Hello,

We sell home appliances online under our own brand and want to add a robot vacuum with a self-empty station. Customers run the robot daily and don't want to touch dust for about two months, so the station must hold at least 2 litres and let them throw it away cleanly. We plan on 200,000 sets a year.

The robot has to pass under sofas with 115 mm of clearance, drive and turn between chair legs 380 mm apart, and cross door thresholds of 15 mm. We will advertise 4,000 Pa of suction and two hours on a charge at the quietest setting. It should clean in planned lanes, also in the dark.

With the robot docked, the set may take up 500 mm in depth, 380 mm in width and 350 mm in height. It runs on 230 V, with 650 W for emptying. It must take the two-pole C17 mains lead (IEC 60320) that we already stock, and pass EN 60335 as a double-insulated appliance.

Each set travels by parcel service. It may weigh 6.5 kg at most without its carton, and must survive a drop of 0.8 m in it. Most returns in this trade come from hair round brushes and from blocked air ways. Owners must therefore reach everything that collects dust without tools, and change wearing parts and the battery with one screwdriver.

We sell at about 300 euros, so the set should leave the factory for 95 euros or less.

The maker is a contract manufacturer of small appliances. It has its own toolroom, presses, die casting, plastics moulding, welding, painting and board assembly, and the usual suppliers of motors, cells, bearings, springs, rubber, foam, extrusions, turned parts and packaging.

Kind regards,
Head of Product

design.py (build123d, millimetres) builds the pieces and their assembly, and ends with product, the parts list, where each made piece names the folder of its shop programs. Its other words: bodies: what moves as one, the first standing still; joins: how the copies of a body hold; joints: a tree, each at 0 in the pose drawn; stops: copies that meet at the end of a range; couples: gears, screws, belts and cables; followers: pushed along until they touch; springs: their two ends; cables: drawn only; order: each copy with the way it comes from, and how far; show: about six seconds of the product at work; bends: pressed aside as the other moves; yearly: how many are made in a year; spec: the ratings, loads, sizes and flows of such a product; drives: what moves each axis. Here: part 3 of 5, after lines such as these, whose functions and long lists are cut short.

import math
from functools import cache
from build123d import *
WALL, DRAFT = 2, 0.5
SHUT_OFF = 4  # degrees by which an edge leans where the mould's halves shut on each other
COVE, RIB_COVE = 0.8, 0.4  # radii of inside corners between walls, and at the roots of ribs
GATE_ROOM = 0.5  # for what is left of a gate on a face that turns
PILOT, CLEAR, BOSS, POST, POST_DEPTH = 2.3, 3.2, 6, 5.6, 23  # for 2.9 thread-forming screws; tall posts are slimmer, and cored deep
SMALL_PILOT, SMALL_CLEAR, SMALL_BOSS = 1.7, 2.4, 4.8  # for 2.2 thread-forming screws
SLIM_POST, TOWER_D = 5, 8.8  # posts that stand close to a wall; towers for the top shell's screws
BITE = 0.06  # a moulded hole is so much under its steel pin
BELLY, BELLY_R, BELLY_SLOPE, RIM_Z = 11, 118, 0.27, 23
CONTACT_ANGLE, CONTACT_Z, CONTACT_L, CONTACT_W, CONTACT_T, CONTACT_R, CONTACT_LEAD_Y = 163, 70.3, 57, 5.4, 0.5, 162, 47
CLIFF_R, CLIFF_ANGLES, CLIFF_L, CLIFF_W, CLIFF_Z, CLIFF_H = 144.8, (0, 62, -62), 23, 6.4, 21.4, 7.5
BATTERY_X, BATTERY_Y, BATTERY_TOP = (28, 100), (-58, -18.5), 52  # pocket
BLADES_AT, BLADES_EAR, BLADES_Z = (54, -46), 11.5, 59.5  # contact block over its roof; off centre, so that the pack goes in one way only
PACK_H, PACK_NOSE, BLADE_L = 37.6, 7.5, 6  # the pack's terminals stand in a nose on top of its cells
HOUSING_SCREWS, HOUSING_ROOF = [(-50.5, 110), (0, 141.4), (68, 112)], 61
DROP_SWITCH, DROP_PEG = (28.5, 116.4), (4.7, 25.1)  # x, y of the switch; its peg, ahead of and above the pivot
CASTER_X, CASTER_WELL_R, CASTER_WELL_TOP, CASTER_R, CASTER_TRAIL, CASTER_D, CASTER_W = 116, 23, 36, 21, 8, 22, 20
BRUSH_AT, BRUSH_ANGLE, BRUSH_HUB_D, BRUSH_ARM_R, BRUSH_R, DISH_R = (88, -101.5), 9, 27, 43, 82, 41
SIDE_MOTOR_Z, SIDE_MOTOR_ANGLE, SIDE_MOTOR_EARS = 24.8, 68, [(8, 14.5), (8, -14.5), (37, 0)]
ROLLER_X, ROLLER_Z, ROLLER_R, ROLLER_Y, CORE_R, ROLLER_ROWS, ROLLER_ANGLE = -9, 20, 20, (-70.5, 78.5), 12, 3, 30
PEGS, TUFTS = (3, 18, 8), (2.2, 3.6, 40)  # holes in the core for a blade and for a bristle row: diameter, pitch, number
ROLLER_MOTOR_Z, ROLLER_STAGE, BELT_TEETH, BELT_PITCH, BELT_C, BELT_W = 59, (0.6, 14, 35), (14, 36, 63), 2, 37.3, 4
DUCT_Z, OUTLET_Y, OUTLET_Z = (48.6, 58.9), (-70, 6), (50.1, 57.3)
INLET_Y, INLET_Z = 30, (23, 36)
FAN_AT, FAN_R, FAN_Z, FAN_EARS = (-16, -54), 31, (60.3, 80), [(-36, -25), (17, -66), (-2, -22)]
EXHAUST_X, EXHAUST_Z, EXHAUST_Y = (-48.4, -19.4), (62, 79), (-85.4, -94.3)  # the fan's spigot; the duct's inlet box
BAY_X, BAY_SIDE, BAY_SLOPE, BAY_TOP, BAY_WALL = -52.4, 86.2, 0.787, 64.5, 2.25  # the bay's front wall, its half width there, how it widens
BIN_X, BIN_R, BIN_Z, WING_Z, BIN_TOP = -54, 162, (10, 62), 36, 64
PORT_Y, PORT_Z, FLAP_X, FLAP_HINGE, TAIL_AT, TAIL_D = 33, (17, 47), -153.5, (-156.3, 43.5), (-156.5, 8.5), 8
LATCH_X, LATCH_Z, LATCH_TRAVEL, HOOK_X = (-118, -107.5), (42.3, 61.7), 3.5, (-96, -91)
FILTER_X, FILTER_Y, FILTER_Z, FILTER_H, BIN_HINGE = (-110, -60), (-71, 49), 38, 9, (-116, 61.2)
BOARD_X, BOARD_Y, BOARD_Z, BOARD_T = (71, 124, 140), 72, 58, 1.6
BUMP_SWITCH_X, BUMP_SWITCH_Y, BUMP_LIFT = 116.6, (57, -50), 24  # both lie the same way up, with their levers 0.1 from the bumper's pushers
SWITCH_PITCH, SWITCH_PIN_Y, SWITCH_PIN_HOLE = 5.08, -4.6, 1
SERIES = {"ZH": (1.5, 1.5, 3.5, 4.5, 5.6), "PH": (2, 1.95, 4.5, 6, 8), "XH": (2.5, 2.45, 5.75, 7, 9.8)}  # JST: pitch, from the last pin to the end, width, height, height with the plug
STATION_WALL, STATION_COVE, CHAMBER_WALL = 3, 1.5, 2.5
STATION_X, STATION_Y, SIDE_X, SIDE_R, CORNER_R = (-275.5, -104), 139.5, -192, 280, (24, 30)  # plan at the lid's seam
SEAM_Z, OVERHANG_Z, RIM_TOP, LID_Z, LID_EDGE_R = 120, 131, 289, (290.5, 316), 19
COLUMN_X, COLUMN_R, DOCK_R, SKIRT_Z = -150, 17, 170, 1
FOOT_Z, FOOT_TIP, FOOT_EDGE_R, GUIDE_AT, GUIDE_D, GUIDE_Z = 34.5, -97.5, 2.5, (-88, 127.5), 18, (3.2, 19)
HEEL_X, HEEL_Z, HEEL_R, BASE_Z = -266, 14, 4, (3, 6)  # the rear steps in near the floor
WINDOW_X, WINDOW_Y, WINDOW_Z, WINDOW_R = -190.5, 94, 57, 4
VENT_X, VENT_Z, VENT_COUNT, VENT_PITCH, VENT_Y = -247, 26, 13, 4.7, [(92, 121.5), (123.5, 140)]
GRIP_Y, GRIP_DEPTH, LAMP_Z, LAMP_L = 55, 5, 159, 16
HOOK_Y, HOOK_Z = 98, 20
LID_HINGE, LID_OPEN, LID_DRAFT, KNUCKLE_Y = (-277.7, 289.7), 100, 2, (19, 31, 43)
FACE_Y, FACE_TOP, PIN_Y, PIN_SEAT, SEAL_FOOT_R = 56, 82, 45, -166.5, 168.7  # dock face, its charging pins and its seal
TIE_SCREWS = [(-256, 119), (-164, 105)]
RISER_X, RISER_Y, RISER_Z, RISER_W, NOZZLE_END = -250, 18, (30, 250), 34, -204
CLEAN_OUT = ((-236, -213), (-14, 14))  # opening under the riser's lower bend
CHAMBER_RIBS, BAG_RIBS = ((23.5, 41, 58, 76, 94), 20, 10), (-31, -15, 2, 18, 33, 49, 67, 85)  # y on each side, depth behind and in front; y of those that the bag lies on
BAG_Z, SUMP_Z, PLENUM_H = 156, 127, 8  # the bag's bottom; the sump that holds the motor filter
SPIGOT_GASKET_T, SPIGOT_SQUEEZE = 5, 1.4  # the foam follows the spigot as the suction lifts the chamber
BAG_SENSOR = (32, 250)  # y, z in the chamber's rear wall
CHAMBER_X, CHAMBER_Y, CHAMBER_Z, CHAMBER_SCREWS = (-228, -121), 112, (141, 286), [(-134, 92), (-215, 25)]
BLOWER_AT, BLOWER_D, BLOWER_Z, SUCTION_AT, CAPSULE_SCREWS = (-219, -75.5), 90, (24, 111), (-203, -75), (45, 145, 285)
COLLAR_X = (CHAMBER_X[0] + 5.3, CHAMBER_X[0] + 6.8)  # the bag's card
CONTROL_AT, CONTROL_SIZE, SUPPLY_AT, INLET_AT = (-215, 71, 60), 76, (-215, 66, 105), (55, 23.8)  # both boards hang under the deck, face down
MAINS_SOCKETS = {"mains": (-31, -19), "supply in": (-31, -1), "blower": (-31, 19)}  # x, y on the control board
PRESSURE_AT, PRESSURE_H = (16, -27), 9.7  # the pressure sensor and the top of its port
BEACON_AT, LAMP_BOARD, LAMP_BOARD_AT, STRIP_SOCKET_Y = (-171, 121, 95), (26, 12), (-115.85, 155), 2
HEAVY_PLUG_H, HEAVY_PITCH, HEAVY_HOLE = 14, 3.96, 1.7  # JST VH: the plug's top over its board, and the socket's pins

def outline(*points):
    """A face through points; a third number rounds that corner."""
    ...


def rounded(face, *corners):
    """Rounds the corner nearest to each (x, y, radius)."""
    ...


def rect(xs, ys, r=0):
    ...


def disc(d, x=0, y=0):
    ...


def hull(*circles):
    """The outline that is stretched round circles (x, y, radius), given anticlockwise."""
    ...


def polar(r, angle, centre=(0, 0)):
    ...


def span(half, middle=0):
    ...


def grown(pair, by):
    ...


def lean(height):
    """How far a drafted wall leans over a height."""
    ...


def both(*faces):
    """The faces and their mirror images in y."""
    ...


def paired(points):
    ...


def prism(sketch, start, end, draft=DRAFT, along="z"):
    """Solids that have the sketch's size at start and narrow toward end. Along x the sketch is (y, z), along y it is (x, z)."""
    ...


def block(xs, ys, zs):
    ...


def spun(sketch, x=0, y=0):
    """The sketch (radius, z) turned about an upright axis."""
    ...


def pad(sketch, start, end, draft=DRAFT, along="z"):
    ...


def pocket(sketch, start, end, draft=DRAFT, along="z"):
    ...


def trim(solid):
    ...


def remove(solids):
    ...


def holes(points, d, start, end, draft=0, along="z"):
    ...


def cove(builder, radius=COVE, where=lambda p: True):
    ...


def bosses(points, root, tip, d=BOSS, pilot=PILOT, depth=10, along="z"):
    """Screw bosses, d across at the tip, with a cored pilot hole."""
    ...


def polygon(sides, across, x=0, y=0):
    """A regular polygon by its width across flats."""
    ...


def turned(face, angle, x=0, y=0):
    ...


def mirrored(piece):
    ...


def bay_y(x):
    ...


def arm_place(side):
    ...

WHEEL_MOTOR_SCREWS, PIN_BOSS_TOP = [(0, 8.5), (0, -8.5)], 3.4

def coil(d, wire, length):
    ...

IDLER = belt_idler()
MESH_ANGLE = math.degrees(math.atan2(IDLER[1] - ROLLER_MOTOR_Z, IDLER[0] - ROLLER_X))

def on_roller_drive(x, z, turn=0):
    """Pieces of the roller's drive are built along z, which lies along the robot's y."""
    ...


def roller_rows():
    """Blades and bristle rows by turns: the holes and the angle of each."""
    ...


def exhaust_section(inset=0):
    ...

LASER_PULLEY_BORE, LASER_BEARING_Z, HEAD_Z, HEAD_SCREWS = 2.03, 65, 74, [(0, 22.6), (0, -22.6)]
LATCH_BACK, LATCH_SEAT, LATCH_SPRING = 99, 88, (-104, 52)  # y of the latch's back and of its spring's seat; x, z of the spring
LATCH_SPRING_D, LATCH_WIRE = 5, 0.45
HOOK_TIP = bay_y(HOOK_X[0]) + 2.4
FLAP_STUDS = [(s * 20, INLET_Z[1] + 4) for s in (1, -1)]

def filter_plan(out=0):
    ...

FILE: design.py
@cache
def make_emptying_flap():
    x, z = FLAP_HINGE
    with BuildPart() as flap:
        pad(rect(span(PORT_Y - 4), (PORT_Z[0] + 1.2, z - 2.6), 2.5), FLAP_X, FLAP_X - 2.4, 0, "x")
        for s in (1, -1):
            pad(hull((x, z, 2.3), (FLAP_X - 1.5, z - 6, 1.2)), s * (PORT_Y - 2.8), s * (PORT_Y - 9), 0, "y")
        holes([FLAP_HINGE], 2.2, -40, 40, along="y")
        pad([rect(span(0.6, s - FLAP_SPRING_W / 2), (z - 11.5, z - 7)) for s in (1, -1)], FLAP_X - 2, FLAP_X - 3.8, 0, "x")  # keep the spring's leg in its place
    return flap.part


FLAP_WIRE, FLAP_PITCH, FLAP_COIL_R, FLAP_WRAP, FLAP_LEGS = 0.4, 0.45, 1.4, 9 * 360 + 68, (3.9, 12)
FLAP_SPRING_W = FLAP_WRAP / 360 * FLAP_PITCH

FLAP_SPRING_TIP = polar(FLAP_LEGS[0], -180 - FLAP_WRAP, polar(FLAP_COIL_R, -90 - FLAP_WRAP))


@cache
def make_flap_spring():
    """A torsion spring about z: its long leg runs along x onto the flap, its short leg bears on the port's back wall."""
    r, wire = FLAP_COIL_R, FLAP_WIRE
    with BuildPart() as spring:
        pad(disc(2 * r + wire) - disc(2 * r - wire), -wire / 2, FLAP_SPRING_W + wire / 2, 0)
        pad(disc(wire * 0.98), 0, FLAP_LEGS[0], 0, Plane((*FLAP_SPRING_TIP, 0), z_dir=(*polar(1, -FLAP_WRAP), 0)))
        pad(disc(wire * 0.98, -r, FLAP_SPRING_W), 0, FLAP_LEGS[1], 0, "x")
    return spring.part


@cache
def make_inlet_flap():
    """Hangs inside the bin's front wall from two studs; the air lifts it."""
    with BuildPart() as flap:
        pad(rect(span(INLET_Y + 2.5), (INLET_Z[0] - 2.5, INLET_Z[1] + 7), 2), 0, 1, 0)
        add([spun(outline((0, 1), (1.5, 1), (1.5, 2.05), (2, 2.55), (0, 2.55)), *p) for p in FLAP_STUDS])  # their heads button through the wall
    return flap.part


@cache
def make_bin_latch():
    """Button and hook in one; built about its middle height, with y outward."""
    (x0, x1), (h0, h1) = LATCH_X, HOOK_X
    half = (LATCH_Z[1] - LATCH_Z[0]) / 2
    rim = lambda x: math.sqrt((BIN_R - 3) ** 2 - x * x)
    shoulder = bay_y(h0) - 3.2
    plan = outline((x0, LATCH_BACK), (h1, LATCH_BACK), (h1, bay_y(h1) - 0.8), (h0 + 0.9, HOOK_TIP), (h0, HOOK_TIP), (h0, shoulder, RIB_COVE), (x1, shoulder), (x1, rim(x1)), (x0, rim(x0)))
    cored = outline((x0 + 1.6, LATCH_BACK + 1.6), (h1 - 1.6, LATCH_BACK + 1.6), (h1 - 1.6, shoulder - 1.6), (x1 + 0.8, shoulder - 1.6), (x0 + 1.6, rim(x0) - 0.7))
    with BuildPart() as latch:
        for side in (1, -1):
            pad(plan, 0, side * half)
            pocket(cored, side * 0.9, side * half, -DRAFT)
        cove(latch, COVE, lambda p: p.Y < shoulder - 1)
        pad(rect(span(1.6, LATCH_SPRING[0]), (LATCH_BACK - 3, LATCH_BACK + 1)), -0.8, 0.8, 0)  # centres the spring
    return latch.part


@cache
def make_latch_spring():
    return coil(LATCH_SPRING_D, LATCH_WIRE, LATCH_BACK - LATCH_SEAT)


# ======================================================================== Station
def station_plan(inset=0, front=None):
    """Plan at the lid's seam, with bowed sides; front cuts it back to the column."""
    x0, x1 = STATION_X[0] + inset, STATION_X[1] - inset if front is None else front
    sides = disc(2 * (SIDE_R - inset), SIDE_X, STATION_Y - SIDE_R) & disc(2 * (SIDE_R - inset), SIDE_X, SIDE_R - STATION_Y)
    ahead = CORNER_R[1] - inset if front is None else COLUMN_R + front - COLUMN_X
    return rounded((sides & rect((x0, x1), span(200))).face(), *paired([(x0, 130, CORNER_R[0] - inset), (x1, 130, ahead)]))


@cache
def upper_skin(inset=0):
    """The upper housing's outside, or with inset the room within that depth of it."""
    with BuildPart() as skin:
        pad(station_plan(inset - lean(inset)), RIM_TOP + inset, SEAM_Z + inset)
        x, z = COLUMN_X - inset, OVERHANG_Z + inset
        pocket(outline((x - lean(31), 100), (0, 100), (0, z), (x, z, 6 + inset)), -200, 200, 0, "y")
        undercut = [f for f in skin.faces() if f.bounding_box().min.X > x - 1 and f.bounding_box().max.Z < z + 0.1]
        edges = [e for f in undercut for e in f.edges() if sum(e in g.edges() for g in undercut) == 1 and e.center().Z > SEAM_Z + inset + 0.1]
        fillet(edges, COLUMN_R - inset)
    return skin.part


@cache
def column_skin(inset=0):
    """The lower housing's column, hollowed in front for the robot's tail."""
    level = lean(RIM_TOP - SEAM_Z) + inset
    plan = (station_plan(level, COLUMN_X - inset) - disc(2 * (DOCK_R + lean(SEAM_Z) + inset))).face()
    plan = rounded(plan, *paired([(COLUMN_X - inset, 83, 12 - inset)]))
    with BuildPart() as skin:
        pad(plan, SEAM_Z, SKIRT_Z - inset, -DRAFT)
    return skin.part


def arm_side(inset=0):
    return prism(outline((-210, -9), (-80, -9), (-80, 17.5 - inset), (-113, FOOT_Z - inset, 40), (-210, FOOT_Z - inset)), -200, 200, 0, "y")[0]


@cache
def lower_skin(inset=0):
    """Column and the two low arms, whose tops slope down toward the guide rollers."""
    hollow = [polar(DOCK_R + 0.3 + inset, a) for a in (140 - inset / 8, 148, 156)]
    corners = [hollow[2], (-200, hollow[2][1]), (-200, 138.6 - inset), (FOOT_TIP - inset, 136.6 - inset), (FOOT_TIP - inset, 120 + inset), hollow[0]]
    arm = Face(Wire([Edge.make_three_point_arc(*hollow[::-1]), *[Edge.make_line(b, a) for a, b in zip(corners, corners[1:])][::-1]]))
    arms = [(s & arm_side(inset)).solid() for s in prism(both(arm), SKIRT_Z - inset, 40)]
    if inset < FOOT_EDGE_R:
        arms = [s.fillet(FOOT_EDGE_R - inset, [e for e in s.edges() if all(abs(v.Y) > 134 and v.Z > 20 for v in e.vertices())]) for s in arms]
    else:  # inside, the arms' walls run into their tops with a radius
        arms = [s.fillet(STATION_COVE, [e for e in s.edges() if all(v.Z > 20 and (abs(v.Y) > 131 or e.geom_type == GeomType.CIRCLE) for v in e.vertices())]) for s in arms]
    with BuildPart() as skin:
        add(column_skin(inset))
        trim(block(span(400), span(200), (-9, SEAM_Z - inset)))
        add(arms)
    return skin.part


def nose_plans():
    x, y = GUIDE_AT
    return both(outline((FOOT_TIP - 1, y - 7.2), (x - 3, y - 7.2, 3), (x + 2, y - 3, 3), (x + 2, y + 3, 3), (x - 3, y + 8.6, 3), (FOOT_TIP - 1, y + 8.6)))


def face_notch():
    return prism(rect((-180, -150), span(FACE_Y)), FACE_TOP, -5, -DRAFT)[0]


def tongue_notches():
    return prism(both(rect((FOOT_TIP - 4, GUIDE_AT[0]), span(4.8, GUIDE_AT[1]))), 0, BASE_Z[1] + 0.2, 0)


def window_zone(out=0, front=-140):
    zones = prism([rect(sorted((s * (WINDOW_Y - out), s * 150)), (WINDOW_Z - out, SEAM_Z + 1 + 2 * out)) for s in (1, -1)], WINDOW_X - out, front, -DRAFT, "x")
    return [zone - window_corner(out) for zone in zones]


def window_corner(out=0):
    """What rounds the windows' lower rear corner."""
    x, z, r = WINDOW_X - out, WINDOW_Z - out, WINDOW_R
    return prism(rect((x - 1, x + r), (z - 1, z + r)) - disc(2 * r + 0.2, x + r, z + r), -200, 200, 0, "y")


def vent_slots():
    rows = [rect(sorted((s * y0, s * y1)), span(1, VENT_Z + k * VENT_PITCH)) for k in range(VENT_COUNT) for y0, y1 in VENT_Y for s in (1, -1)]
    return prism(rows, -300, VENT_X, 0, "x")


def heel_notch(inset=0, foot=-5):
    return prism(outline((-300, foot), (HEEL_X + 9 - inset, foot), (HEEL_X + 9 - inset, HEEL_Z, HEEL_R), (-300, HEEL_Z)), -200, 200, 0, "y")[0]


def rear_openings():
    """The step at the heel, and the notch for the mains inlet."""
    return [heel_notch(), block((-300, -268), span(13.6, INLET_AT[0]), (0, INLET_AT[1] + 9.9))]


def capsule_screws():
    return [polar(BLOWER_D / 2 + 10, a, BLOWER_AT) for a in CAPSULE_SCREWS]


def supply_screws():
    return [(SUPPLY_AT[0] + i * 22.25, SUPPLY_AT[1] + j * 34.95) for i in (1, -1) for j in (1, -1)]


def lamp_screws(x, y, along_x=True):
    reach = LAMP_BOARD[0] / 2 - 3
    return [(x + s * reach, y) if along_x else (x, y + s * reach) for s in (1, -1)]


def riser_way():
    """The hole that lets the riser's top bend through; its rear edge props the riser against its gasket."""
    return rect((RISER_X - RISER_W / 2 - 0.15, CHAMBER_X[0] + 0.5), span(RISER_Y + 0.6), 1)


STATION_CABLE_WAY, CABLE_WAY_D = (-186, 12), 16
LOWER_SPRUE, UPPER_SPRUE, SPRUE_ROOM = (-205, 0), (-195, 0), 8  # both lie in the housings' joint, each facing a dimple in the other housing
HOSE_AT, HOSE_Z = (STATION_CABLE_WAY[0] - 3, STATION_CABLE_WAY[1]), CHAMBER_Z[0] - 7  # the chamber's nipple for the pressure sensor's hose


@cache
def make_lower_housing():
    deck = SEAM_Z - STATION_WALL
    with BuildPart() as housing:
        add(lower_skin())
        remove(lower_skin(STATION_WALL))
        cove(housing, STATION_COVE, lambda p: abs(p.Z - deck) < 0.1)
        # sunk frames for the corner windows
        frame = column_skin(1.9) - column_skin(STATION_WALL + 1.2)
        add([frame & zone for zone in window_zone(2.5)])
        remove([zone - column_skin(2) for zone in window_zone()])
        remove([zone - column_skin(7) for zone in window_zone(-4)])
        remove([slot - column_skin(STATION_WALL + 0.6) for slot in vent_slots()])
        remove([*rear_openings(), face_notch()])
        # noses over the guide rollers, and notches for the base's tongues
        add([s & arm_side() for s in prism(nose_plans(), GUIDE_Z[1] + 0.4, 30)])
        remove(tongue_notches())
        pad([disc(2.3, *p) for p in paired([GUIDE_AT])], GUIDE_Z[1] + 1, GUIDE_Z[1] - 1.4, 0)  # steady the rollers' posts
        # under the deck: seat of the blower, bosses for capsule, supply, control board and beacons
        pad(disc(BLOWER_D + 8.6, *BLOWER_AT) - disc(BLOWER_D + 6.2, *BLOWER_AT), deck + 1, deck - 3, 0)
        bosses(capsule_screws(), deck + 1, deck - 8, depth=8.8)
        bosses(supply_screws(), deck + 1, SUPPLY_AT[2], depth=12)
        bosses(control_screws(), deck + 1, CONTROL_AT[2], SLIM_POST, depth=POST_DEPTH)
        bosses(paired(lamp_screws(*BEACON_AT[:2])), deck + 1, BEACON_AT[2], SMALL_BOSS, SMALL_PILOT, 16)
        pocket([riser_way(), disc(34, *SUCTION_AT), disc(CABLE_WAY_D, *STATION_CABLE_WAY)], deck - 1, SEAM_Z + 1, 0)
        holes([UPPER_SPRUE], SPRUE_ROOM, SEAM_Z, SEAM_Z - GATE_ROOM - 0.1, SHUT_OFF)
        holes(paired(TIE_SCREWS), CLEAR, deck - 1, SEAM_Z + 1)
        holes([(s * HOOK_Y, HOOK_Z) for s in (1, -1)], SMALL_CLEAR, -280, -270, along="x")
    return housing.part


@cache
def make_window_left():
    with BuildPart() as window:
        add(column_skin() - column_skin(2))
        trim(prism(rect((WINDOW_Y + 0.15, 150), (WINDOW_Z + 0.15, SEAM_Z - 0.6)), WINDOW_X + 0.15, -140, -DRAFT, "x")[0])
        remove(window_corner(-0.15))
    return window.part


@cache
def make_window_right():
    return mirrored(make_window_left())


def control_screws():
    return [(CONTROL_AT[0] + i * (CONTROL_SIZE / 2 - 4.5), CONTROL_AT[1] + j * (CONTROL_SIZE / 2 - 4.5)) for i in (1, -1) for j in (1, -1)]


def heel(lift=0):
    """What lies behind and under the base's stepped rear edge, which leans for the mould"""
    return prism(outline((-300, -5), (HEEL_X + lift + 16 * math.tan(math.radians(SHUT_OFF)), -5), (HEEL_X + lift, HEEL_Z - STATION_WALL + lift, 1 + lift), (-300, HEEL_Z - STATION_WALL + lift)), -200, 200, 0, "y")[0]


def tie_tower(point, inset=0):
    top = SEAM_Z - STATION_WALL
    return spun(outline((0, BASE_Z[0] - inset), (6.4 - inset, BASE_Z[0] - inset), (5.2 - inset, top - inset), (0, top - inset)), *point)


def clean_out_plan(out=0):
    return rect(*[grown(pair, out) for pair in CLEAN_OUT], max(out, 0))


STATION_FEET = paired([(-250, 95), (-125, 124)])


@cache
def make_base():
    with BuildPart() as base:
        add(lower_skin(STATION_WALL + 0.25) & block(span(400), span(200), BASE_Z))
        add((column_skin(0.1) & heel(STATION_WALL)) & block((-300, 0), span(200), (BASE_Z[0], HEEL_Z)))
        add((column_skin(0.1) - column_skin(STATION_WALL + 0.5)) & heel_notch(0.2, BASE_Z[0]))
        remove(heel())
        cove(base, STATION_COVE, lambda p: abs(p.Z - BASE_Z[1]) < 0.1 and abs(p.Y) < 1)
        # tongues and posts for the guide rollers
        x, y = GUIDE_AT
        pad(both(hull((x, y, 4.6), (FOOT_TIP - 8, y, 4.6))), GUIDE_Z[0] - 2.4, GUIDE_Z[0] - 0.2, 0)
        pad(both(rect((FOOT_TIP - 5, FOOT_TIP - 1), span(4.5, y))), GUIDE_Z[0] - 1, BASE_Z[1], 0)
        bosses(paired([GUIDE_AT]), GUIDE_Z[0] - 1, GUIDE_Z[1] + 0.3, 5.5, 2.5, 16)
        # hollow towers for the screws that tie base, deck and upper housing together from below
        add([tie_tower(p) for p in paired(TIE_SCREWS)])
        cove(base, COVE, lambda p: any(math.dist((p.X, p.Y), q) < 6.6 for q in paired(TIE_SCREWS)))
        remove([tie_tower(p, 1.8) for p in paired(TIE_SCREWS)])
        holes(paired(TIE_SCREWS), CLEAR, SEAM_Z - 10, SEAM_Z)
        # a collar carries the riser, and shuts the way to its clean-out plug off from the wiring
        pad(clean_out_plan(4.2), BASE_Z[1] - 1, RISER_Z[0] - RISER_W / 2)
        pocket(clean_out_plan(2.5), RISER_Z[0] - RISER_W / 2, 0, -DRAFT)
    return base.part


@cache
def make_guide_roller():
    z0, z1 = GUIDE_Z
    with BuildPart() as roller:
        pad(disc(GUIDE_D), z0, z1)
        chamfer(roller.edges().sort_by(Axis.Z)[-1], 0.6)
        pocket(disc(GUIDE_D - 3.4) - disc(9.4), z0, z1 - 1.8)
        holes([(0, 0)], 6.3, z0, z1, DRAFT)
    return roller.part


@cache
def make_cord_hook():
    """Stands along z from the rear wall."""
    with BuildPart() as hook:
        pad(rect(span(13), span(13.5), 5), 7.5, 5, 0)
        chamfer(hook.faces().sort_by(Axis.Z)[-1].edges(), 0.8)
        bosses([(0, 0)], 6, 0, 6.4, SMALL_PILOT, 6)
    return hook.part


def lid_knuckle(ys):
    return prism(disc(7, *LID_HINGE), *ys, 0, "y")[0]


def finger_recess():
    return prism(outline((-GRIP_Y - 2, RIM_TOP + 1), (-GRIP_Y, RIM_TOP - GRIP_DEPTH, 2), (GRIP_Y, RIM_TOP - GRIP_DEPTH, 2), (GRIP_Y + 2, RIM_TOP + 1)), -110, -100, 0, "x")[0]


def lamp_plan(out=0):
    return hull(*[(s * (LAMP_L / 2 - 1.2), LAMP_Z, 1.2 + out) for s in (-1, 1)])


@cache
def make_upper_housing():
    x, z = LID_HINGE
    with BuildPart() as housing:
        add(upper_skin())
        remove(upper_skin(STATION_WALL))
        cove(housing, STATION_COVE, lambda p: abs(p.Z - SEAM_Z - STATION_WALL) < 0.1)
        remove(finger_recess())
        pocket(lamp_plan(), -110, -100, 0, "x")
        # hinge: two knuckles, room for the lid's, and a ledge that stops the lid
        for s in (1, -1):
            add(lid_knuckle((s * (KNUCKLE_Y[1] + 0.2), s * KNUCKLE_Y[2])))
            pad(outline((x - 3, z - 1.5), (x + 3, z - 9), (x + 3, z - 1.5)), s * (KNUCKLE_Y[1] + 0.2), s * KNUCKLE_Y[2], 0, "y")
            holes([LID_HINGE], 7.6, s * (KNUCKLE_Y[0] - 0.4), s * (KNUCKLE_Y[1] + 0.2), along="y")
            holes([LID_HINGE], 3 - BITE, s * KNUCKLE_Y[1], s * (KNUCKLE_Y[2] + 1), along="y")
        back = [(STATION_X[0] - x + h * math.tan(math.radians(LID_DRAFT)), LID_Z[0] - z + h) for h in (0.9, 6)]
        near, far = [polar(math.hypot(*p), math.degrees(math.atan2(p[1], p[0])) + LID_OPEN, LID_HINGE) for p in back]
        pad(outline((x + 3, z - 0.8), (x - 0.5, z - 0.8), near, far, (far[0], z - 0.8), (x + 3, z - 7.5)), *span(KNUCKLE_Y[0] - 2), 0, "y")
        pad([rect(span(0.9, STATION_X[1] - 1.3), span(4, s * 80)) for s in (1, -1)], RIM_TOP - 1, LID_Z[0], 0)  # the lid shuts on these
        bosses(paired(CHAMBER_SCREWS[:1]), OVERHANG_Z + 1, CHAMBER_Z[0], depth=8.5)
        bosses(paired(CHAMBER_SCREWS[1:]), SEAM_Z + 1, CHAMBER_Z[0], depth=18)
        add([s & upper_skin(1.2) for s in prism([disc(SMALL_BOSS, *p) for p in lamp_screws(LAMP_BOARD_AT[0], 0, False)], LAMP_BOARD_AT[1], OVERHANG_Z, -DRAFT)])
        holes(lamp_screws(LAMP_BOARD_AT[0], 0, False), SMALL_PILOT + 0.1, LAMP_BOARD_AT[1], LAMP_BOARD_AT[1] - 14, DRAFT)
        pocket([riser_way(), disc(48, *SUCTION_AT), disc(CABLE_WAY_D, *STATION_CABLE_WAY)], SEAM_Z - 1, SEAM_Z + 4, 0)
        holes([LOWER_SPRUE], SPRUE_ROOM, SEAM_Z, SEAM_Z + GATE_ROOM + 0.1, SHUT_OFF)
        pad([disc(BOSS, *p) for p in paired(TIE_SCREWS)], SEAM_Z + 12, SEAM_Z + 1.5, -DRAFT)
        holes(paired(TIE_SCREWS), PILOT + 0.1, SEAM_Z, SEAM_Z + 10, DRAFT)
    return housing.part


@cache
def make_light_guide():
    front = STATION_X[1] - lean(RIM_TOP - LAMP_Z)
    with BuildPart() as guide:
        pad(lamp_plan(-0.05), front - STATION_WALL - 0.1, front, 0, "x")
        pad(lamp_plan(1), front - STATION_WALL - 0.03, front - STATION_WALL - 1.5, 0, "x")
    return guide.part


@cache
def lid_skin(inset=0):
    with BuildPart() as skin:
        pad(station_plan(inset), LID_Z[0] - inset, LID_Z[1] - inset, LID_DRAFT)
        fillet(skin.faces().sort_by(Axis.Z)[-1].edges(), LID_EDGE_R - inset)
    return skin.part


def chamber_plan(out=0):
    return rect(grown(CHAMBER_X, out), span(CHAMBER_Y + out), 14 + out)


@cache
def make_lid():
    x, z = LID_HINGE
    with BuildPart() as lid:
        add(lid_skin())
        remove(lid_skin(STATION_WALL))
        add([s & lid_skin(1) for s in prism([rect((STATION_X[0], CHAMBER_X[0] - 4), span(0.9, y)) for y in (-75, -30, -20, -8, 8, 20, 30, 75)], LID_Z[0] + 0.5, LID_Z[1], -DRAFT)])
        pocket(rect((CHAMBER_X[0] - 7, CHAMBER_X[0]), span(80)), LID_Z[0] + 3, LID_Z[0], -2 * DRAFT)  # room for the seal
        add(prism(chamber_plan(4.8) - chamber_plan(3.4), CHAMBER_Z[1] + 3.5, LID_Z[1], -DRAFT)[0] & lid_skin(1))  # rib that carries the seal
        for s in (1, -1):
            holes([LID_HINGE], 7.6, s * KNUCKLE_Y[1], s * (KNUCKLE_Y[2] + 0.4), along="y")
            add(lid_knuckle((s * KNUCKLE_Y[0], s * KNUCKLE_Y[1])))
            pad(outline((x - 3, z + 1.5), (x + 3.2, z + 8), (x + 3.2, z + 1.5)), s * KNUCKLE_Y[0], s * KNUCKLE_Y[1], 0, "y")
            holes([LID_HINGE], 3.2, s * (KNUCKLE_Y[0] - 1), s * KNUCKLE_Y[1], along="y")
        pocket(rect(span(0.5, -259), span(43)), LID_Z[1] - 0.9, LID_Z[1] + 1, 0)  # groove along the hinge
    return lid.part


@cache
def make_lid_seal():
    """Its thin lip leans outward: the lid's weight bends it, and the suction presses it home."""
    z = CHAMBER_Z[1]
    with BuildPart() as seal:
        pad(chamber_plan(6.2), z + 2, z - 0.6, -45)
        pocket(chamber_plan(5.2), z + 2, z - 0.6, -45)
        pad(chamber_plan(6.2) - chamber_plan(2), z + 2, z + 6.5, 0)
        pocket(chamber_plan(4.7) - chamber_plan(3.5), z + 3.5, z + 7, 0)
    return seal.part


FILTER_PAD, FOAM_Z, FOAM_T = (span(25, SUCTION_AT[0] + 7), span(29, SUCTION_AT[1])), SUMP_Z + CHAMBER_WALL + PLENUM_H, 8  # motor filter


def sump_plan(out=0):
    return rect(*[grown(pair, out) for pair in FILTER_PAD], 4 + out)


def bag_sensor_window():
    return rect(span(2.2 - BITE / 2, BAG_SENSOR[0]), span(CLIFF_L / 2 - 0.3 - BITE / 2, BAG_SENSOR[1]), 0.8)


def chamber_port():
    return rect(span(RISER_Y - 2), span(RISER_W / 2 - 2, RISER_Z[1]), 4)


@cache
def make_bag_chamber():
    (x0, x1), (z0, z1), floor = CHAMBER_X, CHAMBER_Z, SUMP_Z + CHAMBER_WALL
    ys, behind, ahead = CHAMBER_RIBS
    with BuildPart() as chamber:
        pad(chamber_plan(), z1, z0)
        pad(station_plan(STATION_WALL + 0.5), z1, z1 - CHAMBER_WALL, 0)
        # ribs outside hold the long walls against the suction
        pad(both(*[rect(xs, span(0.6, y)) for y in ys for xs in ((x0 - behind + 1.2, x0 + 2), (x1 - 2, x1 + ahead - 1.2))]), z0 + 2, z1 - 1, -DRAFT)
        pocket(chamber_plan(lean(1) - CHAMBER_WALL), z1 + 1, z0 + CHAMBER_WALL)
        # ribs inside hold the bag off floor and walls, so that the air leaves all round it
        inside = prism(chamber_plan(-1), z1, z0 + 1)[0]
        add([s & inside for s in prism([rect((x0 + 12, x1 - 8), span(0.7, y)) for y in BAG_RIBS], BAG_Z, z0 + 1, -DRAFT)])
        walls = [rect(xs, span(0.6, y)) for y in (-85, -67, -49, *BAG_RIBS) for xs in ((x1 - 5.5, x1), (x0, x0 + 5)) if xs[1] == x1 or y > 45]
        add([s & inside for s in prism(walls, z1 - 25, z0 + 1, -DRAFT)])
        # sump for the motor filter, which lies on fins over a plenum, and the spigot to the blower
        pad(sump_plan(CHAMBER_WALL + 0.3), z0 + 0.5, SUMP_Z)
        pad(sump_plan(1.9), z0 + 1, FOAM_Z + FOAM_T + 2)
        pocket(sump_plan(0.35), FOAM_Z + FOAM_T + 2, floor)
        pad(disc(41, *SUCTION_AT), SEAM_Z + SPIGOT_GASKET_T - SPIGOT_SQUEEZE, SUMP_Z + 1, -DRAFT)  # its rim bears on the middle of the foam ring
        holes([SUCTION_AT], 36.2, SEAM_Z, SUMP_Z, DRAFT)
        bars = [rect(span(20, SUCTION_AT[0]), span(0.9, SUCTION_AT[1] + 6.8 * k)) for k in (-1.5, -0.5, 0.5, 1.5)]  # keep fingers from the blower
        pocket(disc(33.8, *SUCTION_AT) - bars, SUMP_Z, floor, 0)
        fins = [turned(rect((19, 45), span(0.7)), a, *SUCTION_AT) for a in (0, 35, -35, 75, -75, 115, -115)] + [rect(span(12, SUCTION_AT[0]), span(0.7, SUCTION_AT[1] + s * 3.4)) for s in (1, -1)]
        add([s & prism(sump_plan(1), floor - 1, FOAM_Z, 0)[0] for s in prism(fins, FOAM_Z, floor - 1, -DRAFT)])
        # port from the riser, between the rails for the bag's collar; beside it the bag sensor's window
        pocket([chamber_port(), bag_sensor_window()], x0 - 1, x0 + 4, 0, "x")
        rails = prism(both(outline((x0, 41.2), (x0 + 7.4, 41.2), (x0 + 7.4, 35), (x0 + 8.6, 35), (x0 + 8.6, 42.4), (x0, 42.4))), z1 - 8, z0 + 1, -DRAFT)
        rests = prism(both(rect((x0, x0 + 8), span(0.6, 35.2))), RISER_Z[1] - 35, z0 + 1, -DRAFT)
        add([s & inside for s in rails + rests])
        holes(paired(CHAMBER_SCREWS), CLEAR, z0 - 1, z0 + 3)
        pad(disc(4, *HOSE_AT), HOSE_Z, z0 + 1, -DRAFT)
        holes([HOSE_AT], 1.6, HOSE_Z, z0 + CHAMBER_WALL, -DRAFT)
    return chamber.part


@cache
def make_motor_filter():
    with BuildPart() as foam:
        pad(sump_plan(), 0, FOAM_T, 0)
    return foam.part


@cache
def make_filter_grid():
    (x0, x1), (y0, y1) = FILTER_PAD
    with BuildPart() as grid:
        pad(sump_plan(), 0, 2.5, 0)
        pocket([rect(span(6.8, (x0 + x1) / 2 + i * 15.8), span(5.8, (y0 + y1) / 2 + j * 13.8), 2) for i in (-1, 0, 1) for j in (-1.5, -0.5, 0.5, 1.5)], -1, 3, 0)
        pad([rect((x0 + 5, x1 - 2), span(0.7, (y0 + y1) / 2 + j * 13.8)) for j in (-1, 0, 1)], BAG_Z - FOAM_Z - FOAM_T, 2, -DRAFT)  # hold the bag off
    return grid.part


@cache
def make_spigot_gasket():
    with BuildPart() as gasket:
        pad(disc(46) - disc(34), 0, SPIGOT_GASKET_T, 0)
    return gasket.part


@cache
def make_riser_gasket():
    with BuildPart() as gasket:
        pad(rect(span(RISER_Y + 3), span(RISER_W / 2 + 3), 3) - rect(span(RISER_Y - 2), span(RISER_W / 2 - 2), 1), 0, 4, 0)
    return gasket.part


RISER_MOUTH = CHAMBER_X[0] - 2.7  # the gasket is squeezed by 1; a blocked port draws the ribbed wall in by 0.5


def riser_side(inset=0):
    """The riser's course (x, z): back from the nozzle, up, and forward into the bag."""
    h, (z0, z1) = RISER_W / 2 - inset, RISER_Z
    return outline((NOZZLE_END + inset, z0 - h), (NOZZLE_END + inset, z0 + h), (RISER_X + h, z0 + h, 3 + inset), (RISER_X + h, z1 - h, 2 + inset), (RISER_MOUTH + inset, z1 - h),
                   (RISER_MOUTH + inset, z1 + h), (RISER_X - h, z1 + h, 30 - inset), (RISER_X - h, z0 - h, 30 - inset))


def riser_half(side):
    """A trough; a tongue on the left one and a rebate in the right one locate them for welding."""
    with BuildPart() as half:
        pad(riser_side(), 0, side * RISER_Y, DRAFT, "y")
        if side > 0:
            pad(riser_side(1.1) & riser_side(), 0, -1, 0, "y")
            pocket(riser_side(WALL), 0, -2, 0, "y")
        else:
            pocket(riser_side(1.02), 0, -1.1, 0, "y")
        pocket(riser_side(WALL), 0, side * (RISER_Y - WALL), DRAFT, "y")
        cove(half, WALL / 2, lambda p: abs(p.Y) > RISER_Y - WALL - 0.1)
        remove(clean_out())
    return half.part


def clean_out():
    floor = RISER_Z[0] - RISER_W / 2
    return prism(clean_out_plan(), floor - 1, floor + WALL + 1, 0)


@cache
def make_clean_out_plug():
    """Pulled out by its tab from under the station, it opens the riser's lower bend; the suction draws it onto its flange."""
    floor, x = RISER_Z[0] - RISER_W / 2, sum(CLEAN_OUT[0]) / 2
    with BuildPart() as plug:
        pad(clean_out_plan(2), floor - 1.5, floor + 0.1, 0)
        pad(clean_out_plan(), floor, floor + WALL + 0.1, 0)
        pad(clean_out_plan(0.6), floor + WALL + 0.1, floor + WALL + 1, 25)  # snaps over the riser's wall
        pocket(clean_out_plan(-2), floor - 1.5, floor + 0.8, 0)
        pad(rect(span(1.1, x), span(9)), floor + 1, BASE_Z[0] + 1)
    return plug.part


@cache
def make_riser_left():
    return riser_half(1)


@cache
def make_riser_right():
    return riser_half(-1)


def dock_ring(r0, r1, z1=SEAM_Z):
    """A ring that leans as the station's hollow front does."""
    return spun(outline((r0, 0), (r1, 0), (r1 + lean(z1), z1), (r0 + lean(z1), z1)))


def nozzle(inset=0):
    """The funnel from the robot's port to the riser."""
    y, z = RISER_Y - WALL, RISER_W / 2 - WALL
    stations = [(-160, 34.2, 18.2), (-178, 34, 18), (NOZZLE_END + 1, y - 0.03, z - 0.14), (NOZZLE_END - 6 - inset, y - 0.1, z - 0.21)]
    return Solid.make_loft([rect(span(y - inset), span(z - inset, RISER_Z[0]), 2.6 - inset).outer_wire().moved(Plane.YZ.offset(x).location) for x, y, z in stations], ruled=True)


@cache
def make_dock_face():
    inner = DOCK_R + STATION_WALL
    with BuildPart() as face:
        foot, top, y = BASE_Z[1] + 0.1, FACE_TOP - 0.1, FACE_Y - 0.05
        panel = outline((y + lean(top - foot), foot), (y, top), (-y, top), (-y - lean(top - foot), foot))
        add(dock_ring(DOCK_R, inner + 0.1) & prism(panel, -175, -150, DRAFT, "x")[0])
        rim = rect(span(FACE_Y + 4), (foot + 0.2, FACE_TOP + 4)) - rect(span(FACE_Y - 2), (0, FACE_TOP - 2))
        add(dock_ring(inner, inner + 1.4) & prism(rim, -155, -180, DRAFT, "x")[0])  # welded behind the housing's wall
        add(nozzle() - dock_ring(100, DOCK_R + 1))
        cove(face, 1, lambda p: abs(p.Y) < 35 and abs(p.Z - RISER_Z[0]) < 19)  # the funnel's root
        pins = [(s * PIN_Y, CONTACT_Z) for s in (1, -1)]
        pad([disc(10.6, *p) for p in pins], -166.1, -176, DRAFT, "x")
        cove(face, 1, lambda p: math.hypot(p.X, p.Y) > inner and math.dist((abs(p.Y), p.Z), pins[0]) < 5.5)
        remove(nozzle(WALL))
        holes(pins, 7.7, PIN_SEAT - 0.8, -160, -2 * DRAFT, "x")  # the barrels' collars bear here
        holes(pins, 6, PIN_SEAT, PIN_SEAT - 6, along="x")
        holes(pins, 6, PIN_SEAT - 6, -180, -2 * DRAFT, "x")
    return face.part


@cache
def make_dock_seal():
    """A thin flared lip on a foot. The docked robot bends it by 0.4 to 1.9, as far as the charging pins give, and the suction presses it onto the bin;
    the lower lip lands 2.5 under the edge of the port's sill, so the robot's tail may hang that much."""
    def funnel(at_root, at_tip):
        rings = [(-171, 31, (16.9, 45.3), at_root), (-156, 36, (13, 50.3), at_tip)]
        return Solid.make_loft([rect(span(y + out), grown(zs, out), 1.5 + out).outer_wire().moved(Plane.YZ.offset(x).location) for x, y, zs, out in rings], ruled=True)

    with BuildPart() as seal:
        pad(rect(span(36.5), span(19.5, RISER_Z[0]), 4), -150, -175, 0, "x")
        holes([(0, 0)], 2 * SEAL_FOOT_R, 0, 60)
        add(funnel(1.3, 0.7))
        remove(funnel(0, 0))
        trim(dock_ring(BIN_R - 0.4, DOCK_R))
    return seal.part


def capsule_skin(inset=0):
    r, top = BLOWER_D / 2 + 6.6 - inset, SEAM_Z - STATION_WALL + inset
    return spun(outline((0, 17 + inset), (37 - inset, 17 + inset, 5 - inset), (38 - inset, 67.5 + inset / 2), (r - 0.4, 77 + inset / 2), (r, top), (0, top)))


def capsule_ear(screw):
    return turned(hull((48, 0, 5), (math.hypot(*screw), 0, 4)), math.degrees(math.atan2(screw[1], screw[0])))


@cache
def make_blower_capsule():
    deck = SEAM_Z - STATION_WALL
    ears = [(x - BLOWER_AT[0], y - BLOWER_AT[1]) for x, y in capsule_screws()]
    with BuildPart() as capsule:
        add(capsule_skin())
        pad([capsule_ear(p) for p in ears], deck - 8, deck - 10.5, 0)
        remove(capsule_skin(1.8))
        holes(ears, BOSS + 1, deck - 8, deck + 1)
        holes(ears, CLEAR, deck - 12, deck)
        pad(disc(37.6) - disc(34), 18, 28)  # seat for the lower mount
        holes([polar(26, 45 * k) for k in range(8)], 12, 10, 20)  # exhaust, and the way for the motor's leads
    return capsule.part


@cache
def make_blower_ring():
    r, top = BLOWER_D / 2, SEAM_Z - STATION_WALL
    with BuildPart() as ring:
        add(spun(outline((r - 0.1, BLOWER_Z[1] - 6), (r + 3, BLOWER_Z[1] - 6), (r + 3, top + 0.9), (r - 1, top + 0.9), (r - 1, BLOWER_Z[1] + 3), (r - 7, BLOWER_Z[1] + 3), (r - 7, BLOWER_Z[1]), (r - 0.1, BLOWER_Z[1]))))
    return ring.part


@cache
def make_blower_foot():
    with BuildPart() as foot:
        add(spun(outline((6, 18.8), (17, 18.8), (17, BLOWER_Z[0] + 5), (11.9, BLOWER_Z[0] + 5), (11.9, BLOWER_Z[0]), (6, BLOWER_Z[0]))))
    return foot.part


@cache
def make_control_board():
    with BuildPart() as board:
        pad(rect(span(CONTROL_SIZE / 2), span(CONTROL_SIZE / 2)), 0, BOARD_T, 0)
        holes([(x - CONTROL_AT[0], y - CONTROL_AT[1]) for x, y in control_screws()], CLEAR, -1, 3)
        holes([(x, y + s * HEAVY_PITCH) for x, y in MAINS_SOCKETS.values() for s in (1, -1)], HEAVY_HOLE, -1, 3)
    return board.part


@cache
def make_beacon_board():
    with BuildPart() as board:
        pad(rect(span(LAMP_BOARD[0] / 2), span(LAMP_BOARD[1] / 2)), 0, BOARD_T, 0)
        holes(lamp_screws(0, 0), SMALL_CLEAR, -1, 3)
    return board.part


def make_lamp_board():
    return make_beacon_board()


# ======================================================================== Bought parts
SCREW_HEADS = {2: (4, 1.6), 2.2: (4.2, 1.8), 2.5: (5, 2.1), 2.9: (5.5, 2.4)}


@cache
def make_screw(d, length):
    """Pan head with a cross recess; the sizes 2.2 and 2.9 form their own thread and are pointed."""
    head, height = SCREW_HEADS[d]
    tip, point = (0.1 * d, 0.8 * d) if d in (2.2, 2.9) else (0.38 * d, 0.12 * d)
    with BuildPart() as screw:
        add(spun(outline((0, -length), (tip, -length), (d / 2, point - length), (d / 2, 0), (head / 2, 0), (head / 2, height / 2), (head / 3, height), (0, height))))
        pocket([rect(span(head / 4), span(d / 9)), rect(span(d / 9), span(head / 4))], height, height / 3, 0)
    return screw.part


@cache
def make_brush_screw():
    """Thumb screw M3 x 6; its neck reaches into the brush's hub, and its grooved head stands below."""
    with BuildPart() as thumb:
        add(spun(outline((0, -6), (1.2, -6), (1.5, -5.6), (1.5, 0), (3, 0), (3, 2.4), (6, 2.4), (6, 5.4, 1), (0, 5.4))))
        pocket([disc(1.6, *polar(6.3, 30 * k)) for k in range(12)], 2, 6, 0)
    return thumb.part


@cache
def make_nut():
    with BuildPart() as nut:
        pad(polygon(6, 4) - disc(2), 0, 1.6, 0)
    return nut.part


@cache
def make_pin(d, length):
    with BuildPart() as pin:
        add(spun(outline((0, 0), (d * 0.4, 0), (d / 2, d / 10), (d / 2, length - d / 10), (d * 0.4, length), (0, length))))
    return pin.part


@cache
def make_ring(bore, outside, width):
    """A bush, or one ring of a ball bearing."""
    with BuildPart() as ring:
        pad(disc(outside) - disc(bore), 0, width, 0)
    return ring.part


def motor_can(d, length, boss, boss_height, shaft, screws, thread):
    """A brushed motor's can: its front lies on z = 0, its terminals at the back."""
    with BuildPart() as can:
        add(spun(outline((0, -length), (d / 2, -length, 0.6), (d / 2, 0, 0.8), (boss / 2, 0), (boss / 2, boss_height), (0, boss_height))))
        pad([rect(span(1.2), span(0.3, s * (d / 2 - 3))) for s in (1, -1)], -length, -length - 2.5, 0)
        holes([(0, 0)], shaft + 0.05, boss_height, -length)
        holes(screws, thread, 0, -3.5)
    return can.part


@cache
def make_wheel_motor():
    with BuildPart() as motor:
        add(motor_can(24.4, 30.8, 6.4, 1.6, 2, WHEEL_MOTOR_SCREWS, 2))
        pad(disc(22) - disc(5), -30.8, -32, 0)  # Hall encoder's board, with its plug
        pad(rect((7.5, 11), span(4)), -32, -35, 0)
    return motor.part


@cache
def make_wheel_motor_shaft():
    with BuildPart() as shaft:
        pad(disc(2), 5.6, -35, 0)
        pad(disc(13), -32.5, -35, 0)  # eight-pole magnet
    return shaft.part


@cache
def make_roller_motor():
    return motor_can(27.7, 37.8, 10, 2, 2.3, [(0, 8), (0, -8)], 2.5)

@cache
def make_laser_motor():
    return motor_can(24.4, 12.3, 6, 1.2, 2, [(0, 8.5), (0, -8.5)], 2)


SIDE_SHAFT_END = -11.3


@cache
def make_side_motor():
    with BuildPart() as motor:
        pad(hull((0, 0, 10), (20, 0, 13.5)), 0, 11, 0)
        pad([hull((12, 0, 6), (x, y, 3)) for x, y in SIDE_MOTOR_EARS], 0, 1.8, 0)
        pad(disc(24.4, 20), 11, 28, 0)
        pad(disc(9.6), 0, -5.5, 0)
        holes(SIDE_MOTOR_EARS, SMALL_CLEAR, 0, 2)
        holes([(0, 0)], 6.1, -6, 8)
    return motor.part


@cache
def make_side_motor_shaft():
    with BuildPart() as shaft:
        pad(disc(6), 7.9, -6.8, 0)
        pad(polygon(4, 5), -6.8, SIDE_SHAFT_END, 0)
        holes([(0, 0)], 3, SIDE_SHAFT_END, -4.8)
    return shaft.part


def impeller(r, z0, z1, eye, blades):
    with BuildPart() as wheel:
        pad(disc(2 * r), z1 - 1, z1, 0)
        pad(disc(2 * r) - disc(eye), z0, z0 + 1, 0)
        pad([turned(outline((eye / 2, 0), (eye / 2 + 0.6, -0.8), polar(r - 0.3, 38), polar(r - 0.3, 40)), 360 * k / blades) for k in range(blades)], z0 + 1, z1 - 1, 0)
    return wheel.part


@cache
def make_fan():
    """Scroll with the eye below, the motor in its top and a tangential outlet."""
    z0, z1 = FAN_Z
    ears = DUCT_Z[1] + 7
    with BuildPart() as fan:
        add(spun(outline((0, z0), (FAN_R, z0, 2), (FAN_R, z1, 2), (0, z1)), *FAN_AT))
        pad(exhaust_section(), FAN_AT[1] - 6, EXHAUST_Y[0] - 1.8, 0, "y")
        pad([hull((*FAN_AT, 8), (x, y, 3)) for x, y in FAN_EARS], ears, ears + 1.8, 0)
        holes([FAN_AT], 2 * FAN_R - 3, z0 + 1.4, z1 - 5)
        pocket(exhaust_section(1), FAN_AT[1] - 8, -90, 0, "y")
        holes([FAN_AT], 28, z0, z0 + 2)
        holes([FAN_AT], 4.05, z1 - 6, z1 - 1)
        holes(FAN_EARS, SMALL_CLEAR, 60, 70)
    return fan.part


@cache
def make_fan_impeller():
    z0, z1 = FAN_Z
    with BuildPart() as wheel:
        add(impeller(27.5, z0 + 1.9, z1 - 5.1, 26, 9))
        pad(disc(4), z1 - 6, z1 - 1.1, 0)
    return wheel.part


@cache
def make_blower():
    z0, z1 = BLOWER_Z
    r = BLOWER_D / 2
    with BuildPart() as blower:
        add(spun(outline((0, z0), (12, z0), (12, z0 + 7), (30, z0 + 10), (30, 78), (r, 80), (r, z1, 1), (17, z1), (17, z1 - 1.2), (r - 1.2, z1 - 1.2), (r - 1.2, 88), (4.03, 88), (4.03, z0 + 3), (0, z0 + 3))))
        holes([(0, 0)], 37, 43.9, 74.1)
        holes([polar(37, 45 * k) for k in range(8)], 9, 76, 89)  # the air leaves past the motor
    return blower.part


@cache
def make_blower_rotor():
    with BuildPart() as rotor:
        add(impeller(41, -109, -94, 34, 9).mirror(Plane.XY))
        pad(disc(8), BLOWER_Z[0] + 3.1, 95, 0)
        pad(disc(36), 44, 74, 0)  # armature
    return rotor.part


@cache
def make_laser_head():
    """Laser and line sensor, set for triangulation, in their hood."""
    with BuildPart() as head:
        add(spun(outline((0, HEAD_Z), (29.5, HEAD_Z), (29.5, 96, 2), (0, 96))))
        pocket([disc(6, -14, 88.4), disc(7, 12, 88.4)], 22, 31, 0, "x")
        holes(HEAD_SCREWS, SMALL_PILOT, HEAD_Z, HEAD_Z + 7)
    return head.part


@cache
def make_coil_link():
    with BuildPart() as link:
        pad(disc(20.9), 0, 1.6, 0)
        pad(disc(18) - disc(12), 1.6, 8.5, 0)
        pad(disc(4), 1.6, 6, 0)
    return link.part


def blades(x=0, y=0):
    return [rect(span(0.4, x + 4 * k), span(2.5, y)) for k in (-1, 0, 1)]


@cache
def make_battery():
    """Four sleeved 18650 cells along x, with the protection board at their end; the sprung contacts lie in three slots of a nose above the cells."""
    x, y = BLADES_AT[0] - sum(BATTERY_X) / 2, BLADES_AT[1] - sum(BATTERY_Y) / 2
    with BuildPart() as pack:
        pad(rect(span(18.7), (0, PACK_H), 9.2), -35.6, 35.6, 0, "x")
        pad(rect(span(6.6, x), span(4.6, y), 1), PACK_H - 2, PACK_H + PACK_NOSE, 0)
        pocket(blades(x, y), PACK_H + 1, PACK_H + PACK_NOSE, 0)
    return pack.part


@cache
def make_battery_contacts():
    """Three blades that hang into the pack's nose; the ears lie on z = 0."""
    with BuildPart() as contacts:
        pad([hull((-BLADES_EAR, 0, 2.8), (BLADES_EAR, 0, 2.8)), rect(span(6.8), span(4.8), 1)], 0, 1.8, 0)
        pad(blades(), 0, -BLADE_L, 0)
        holes([(s * BLADES_EAR, 0) for s in (1, -1)], SMALL_CLEAR, 0, 2)
    return contacts.part


@cache
def make_magnet():
    with BuildPart() as magnet:
        pad(disc(6), 0, 3, 0)
    return magnet.part


@cache
def make_reed_switch():
    with BuildPart() as switch:
        pad(rect(span(7), span(2), 0.5), 0, 3.5, 0)
    return switch.part


@cache
def make_pressure_sensor():
    with BuildPart() as sensor:
        pad(rect(span(3.75), span(3.75), 0.5), 0, 4, 0)
        pad(disc(3.3) - disc(1.5), 4, PRESSURE_H, 0)
    return sensor.part


@cache
def make_cliff_sensor():
    with BuildPart() as sensor:
        pad(rect(span(CLIFF_W / 2), span(CLIFF_L / 2)), 0, CLIFF_H, 0)
        pad(rect(span(2.2), span(CLIFF_L / 2 - 0.3), 0.8), 0, -2.4, 0)
    return sensor.part


@cache
def make_front_sensor():
    with BuildPart() as sensor:
        pad(rect(span(8.95), span(4.45)), 0, 3, 0, "x")
        pad(rect(span(11), span(6)), -3, 0, 0, "x")
    return sensor.part


@cache
def make_dock_receiver():
    with BuildPart() as receiver:
        pad(rect(span(3), span(5)), 0, 7.5, 0)
        pad(disc(4.5, 0, 4), -3, -4.6, 0, "x")
    return receiver.part


@cache
def make_filter():
    """Its rubber frame is squeezed by the well's taper; it is lifted out by the tab on its cross bar. A mesh under the pleats keeps hair off them."""
    xs, ys = FILTER_X, FILTER_Y
    with BuildPart() as pack:
        pad(filter_plan() - filter_plan(-1.2), 0, FILTER_H, 0)
        folds = [(ys[0] + 0.8 + (ys[1] - ys[0] - 1.6) * k / 40, 0.3 + 7.4 * (k % 2)) for k in range(41)]
        pad(outline(*folds, *[(y, z + 1) for y, z in folds[::-1]]), xs[0] + 0.8, xs[1] - 0.8, 0, "x")
        pad(filter_plan(-0.8), 0, 0.2, 0)
        pad(rect(grown(xs, -0.8), span(1.2, sum(ys) / 2)), 0, FILTER_H, 0)
        pad(rect(span(12, sum(xs) / 2), (FILTER_H - 4, FILTER_H + 12.5), 4), *span(1, sum(ys) / 2), 0, "y")
    return pack.part


SWITCH_HOLES, SWITCH_HINGE, SWITCH_LEVER, SWITCH_LIFT = 6.5, (-5.4, 5.3), 10.8, 12.5


@cache
def make_switch(board_pins=False):
    """Subminiature lever switch 13 x 6, lying on a broad side, with the lever toward +y; with solder tags, or with pins that are bent down into a board."""
    with BuildPart() as case:
        pad(rect(span(6.4), (-1.5, 5), 0.4), 0, 5.8, 0)
        y = SWITCH_PIN_Y
        pin = outline((-1.5, 2.6), (y + 0.3, 2.6), (y + 0.3, -3), (y - 0.3, -3), (y - 0.3, 3.2), (-1.5, 3.2)) if board_pins else rect((-5, -1.5), (2.3, 3.5))
        for k in (-1, 0, 1):
            pad(pin, *span(0.25, k * SWITCH_PITCH), 0, "x")
        holes([(s * SWITCH_HOLES / 2, 0) for s in (1, -1)], 2, 0, 5.8)
        pad(disc(2.4, *SWITCH_HINGE), 0, 5.8, 0)
        holes([SWITCH_HINGE], 1.3, 1.2, 4.6)
        pocket(rect((SWITCH_HINGE[0], 0), (5, 8)), 1.2, 4.6, 0)
    return case.part


@cache
def make_switch_lever():
    with BuildPart() as lever:
        pad(disc(1.2) + rect((0, SWITCH_LEVER), span(0.15)), 1.3, 4.5, 0)
    return lever.part


@cache
def make_tact_switch():
    with BuildPart() as body:
        pad(rect(span(3), span(3)), 0, 3.5, 0)
        holes([(0, 0)], 3.55, 3.5, 1)
    return body.part


@cache
def make_tact_plunger():
    with BuildPart() as plunger:
        pad(disc(3.5), 1.25, 13, 0)
    return plunger.part


@cache
def make_socket(kind):
    """Keyed board socket, with its plug in it."""
    pitch, end, width, height, plugged = SERIES[kind[:2]]
    half = pitch * (int(kind[2]) - 1) / 2 + end
    with BuildPart() as socket:
        pad(rect(span(half), span(width / 2)), 0, height, 0)
        pad(rect(span(half - 0.65), span(width / 2 - 0.65)), height, plugged, 0)
    return socket.part


@cache
def make_heavy_socket():
    """Latching board socket of three places, with its plug in it; for the mains, the middle pin is left out."""
    with BuildPart() as socket:
        pad(rect(span(5.9), span(4.25)), 0, 3.2, 0)
        pad(rect(span(5.8), span(2.7)), 3.2, HEAVY_PLUG_H, 0)
        pad(rect(span(2), (2.7, 4.2)), 3.2, 12, 0)
    return socket.part


@cache
def make_speaker():
    with BuildPart() as speaker:
        add(spun(outline((0, -4), (6.75, -4), (6.75, -1.6), (11, -1.6), (11.8, 0), (14, 0), (14, 1), (12, 1), (4, -0.6), (0, 0))))
    return speaker.part


PIN_FACE = -math.sqrt((CONTACT_R + CONTACT_T) ** 2 - (PIN_Y - 0.6) ** 2)  # where the charging pins meet the robot's strips


@cache
def make_pin_barrel():
    with BuildPart() as barrel:
        add(spun(outline((0, -18), (1, -18), (1, -14), (3.03, -14), (3.03, -0.8), (3.7, -0.8), (3.7, 0), (2.03, 0), (2.03, -12), (0, -12))))
    return barrel.part


@cache
def make_pin_plunger():
    with BuildPart() as plunger:
        add(spun(outline((0, -19), (2, -19), (2, 0, 1.9), (0, 0))))
    return plunger.part


@cache
def make_supply():
    with BuildPart() as supply:
        pad(rect(span(25.4), span(38.1)), 0, 1.6, 0)
        holes([(i * 22.25, j * 34.95) for i in (1, -1) for j in (1, -1)], 3.2, 0, 2)
        pad(rect(span(12), span(11)), 1.6, 25, 0)
        pad([disc(16, 8, -22), disc(10, -10, 20), disc(10, 4, 20)], 1.6, 21, 0)
        pad([rect(span(6, -8), span(3, -33)), rect(span(6), span(3, 33))], 1.6, 12, 0)
    return supply.part


INLET_PINS = 14


@cache
def make_inlet():
    """Appliance inlet IEC 60320 C18, with a groove that slides into the wall's notch; the mouth faces -x."""
    with BuildPart() as inlet:
        pad(rect(span(13.5), span(9.8), 1), -1.5, 18, 0, "x")
        for x in (-1.6, STATION_WALL + 0.3):
            pad(rect(span(15.3), (-9.8, 11.5), 1), x, x + 1.4, 0, "x")
        pocket(outline((-12.2, -8.2, 2), (12.2, -8.2, 2), (12.2, 3.5), (7.5, 8.2), (-7.5, 8.2), (-12.2, 3.5)), -2, 15.5, 0, "x")
        pad([rect(span(1, s * INLET_PINS / 2), span(2)) for s in (1, -1)], 0.5, 25, 0, "x")
    return inlet.part


@cache
def make_foot():
    with BuildPart() as foot:
        add(spun(outline((0, 0), (5, 0), (4.2, -3), (0, -3))))
    return foot.part


@cache
def make_bag():
    """Fleece bag with a card collar that slides into the chamber's rails."""
    x = CHAMBER_X[0]
    with BuildPart() as bag:
        pad(rect((x + 10.3, CHAMBER_X[1] - 7), span(CHAMBER_Y - 5), 14), BAG_Z, CHAMBER_Z[1] - 1, 0)
        fillet(bag.edges().filter_by(Plane.XY), 10)
        pad(rect(span(26), span(21, RISER_Z[1]), 8), COLLAR_X[0], x + 14, 0, "x")
        pad(rect(span(40), (RISER_Z[1] - 35, RISER_Z[1] + 30), 3), *COLLAR_X, 0, "x")
        room = prism(rect((x + 11.1, CHAMBER_X[1] - 7.8), span(CHAMBER_Y - 5.8), 13.2), BAG_Z + 0.8, CHAMBER_Z[1] - 1.8, 0)[0]
        remove(room.fillet(9.2, room.edges().filter_by(Plane.XY)))
        pocket(chamber_port(), x, x + 16, 0, "x")
    return bag.part


@cache
def make_bag_ring():
    """Foam on the collar; the rails squeeze it by a third against the wall round the port."""
    with BuildPart() as ring:
        pad(rect(span(RISER_Y + 4), span(RISER_W / 2 + 4, RISER_Z[1]), 8) - chamber_port(), COLLAR_X[0], COLLAR_X[0] - 3.6, 0, "x")
    return ring.part


# ======================================================================== Assembly
UP, DOWN, AHEAD, BACK, LEFT, RIGHT = (0, 0, 1), (0, 0, -1), (1, 0, 0), (-1, 0, 0), (0, 1, 0), (0, -1, 0)
SIDES = (1, -1)  # left, right: copy 1 of a pair is the left one
HERE = Location()


def facing(point, way):
    """A place whose z points along way; for a screw, way is where its head looks."""
    return Plane(point, z_dir=way).location


def seats(points, z, way=UP):
    return [facing((p[0], p[1], z), way) for p in points]


def switch_pair(x, y, z):
    """A left and a right switch that lie on the level z, with their levers ahead and hinged inboard."""
    return [Pos(x, y, z + 5.8) * Rot(180, 0, 0) * Rot(0, 0, -90), Pos(x, -y, z) * Rot(0, 0, -90)]


def lever_place(switch, lift):
    return switch * Pos(*SWITCH_HINGE) * Rot(0, 0, lift)


ARMS = [arm_place(s) for s in SIDES]
DROP_SWITCHES = switch_pair(*DROP_SWITCH, HOUSING_ROOF)
BUMP_SWITCHES = [Pos(BUMP_SWITCH_X, y, BOARD_Z + BOARD_T) * Rot(0, 0, -90) for y in BUMP_SWITCH_Y]
BELT_ANGLE = math.degrees(math.atan2(IDLER[1] - ROLLER_Z, IDLER[0] - ROLLER_X))
ROLLER = on_roller_drive(ROLLER_X, ROLLER_Z, ROLLER_ANGLE)
BLADES, BRISTLES = [[ROLLER * Rot(0, 0, turn) for kind, turn in roller_rows() if kind == wanted] for wanted in (PEGS, TUFTS)]
ROLLER_MOTOR = on_roller_drive(ROLLER_X, ROLLER_MOTOR_Z, MESH_ANGLE)
BRUSH = Pos(*BRUSH_AT) * Rot(0, 0, BRUSH_ANGLE)
CASTER_AXLE = (CASTER_X - CASTER_TRAIL, 0, CASTER_D / 2)
LATCHES = [Pos(0, 0, sum(LATCH_Z) / 2) * Rot(turn, 0, 0) for turn in (0, 180)]
FLAP_SPRING = Plane((FLAP_HINGE[0], FLAP_SPRING_W / 2, FLAP_HINGE[1]), x_dir=(0.135, 0, -1), z_dir=RIGHT).location
REAR_WALL_X = STATION_X[0] + lean(RIM_TOP - SEAM_Z) - lean(SEAM_Z - HOOK_Z)
DECK_Z = SEAM_Z - STATION_WALL
TOP_OF_BOARD = BOARD_Z + BOARD_T
BATTERY_AT = (sum(BATTERY_X) / 2, sum(BATTERY_Y) / 2, BELLY + 2.95)
RECEIVERS = [(-152, s * 11, BAY_TOP + 1.8) for s in SIDES]
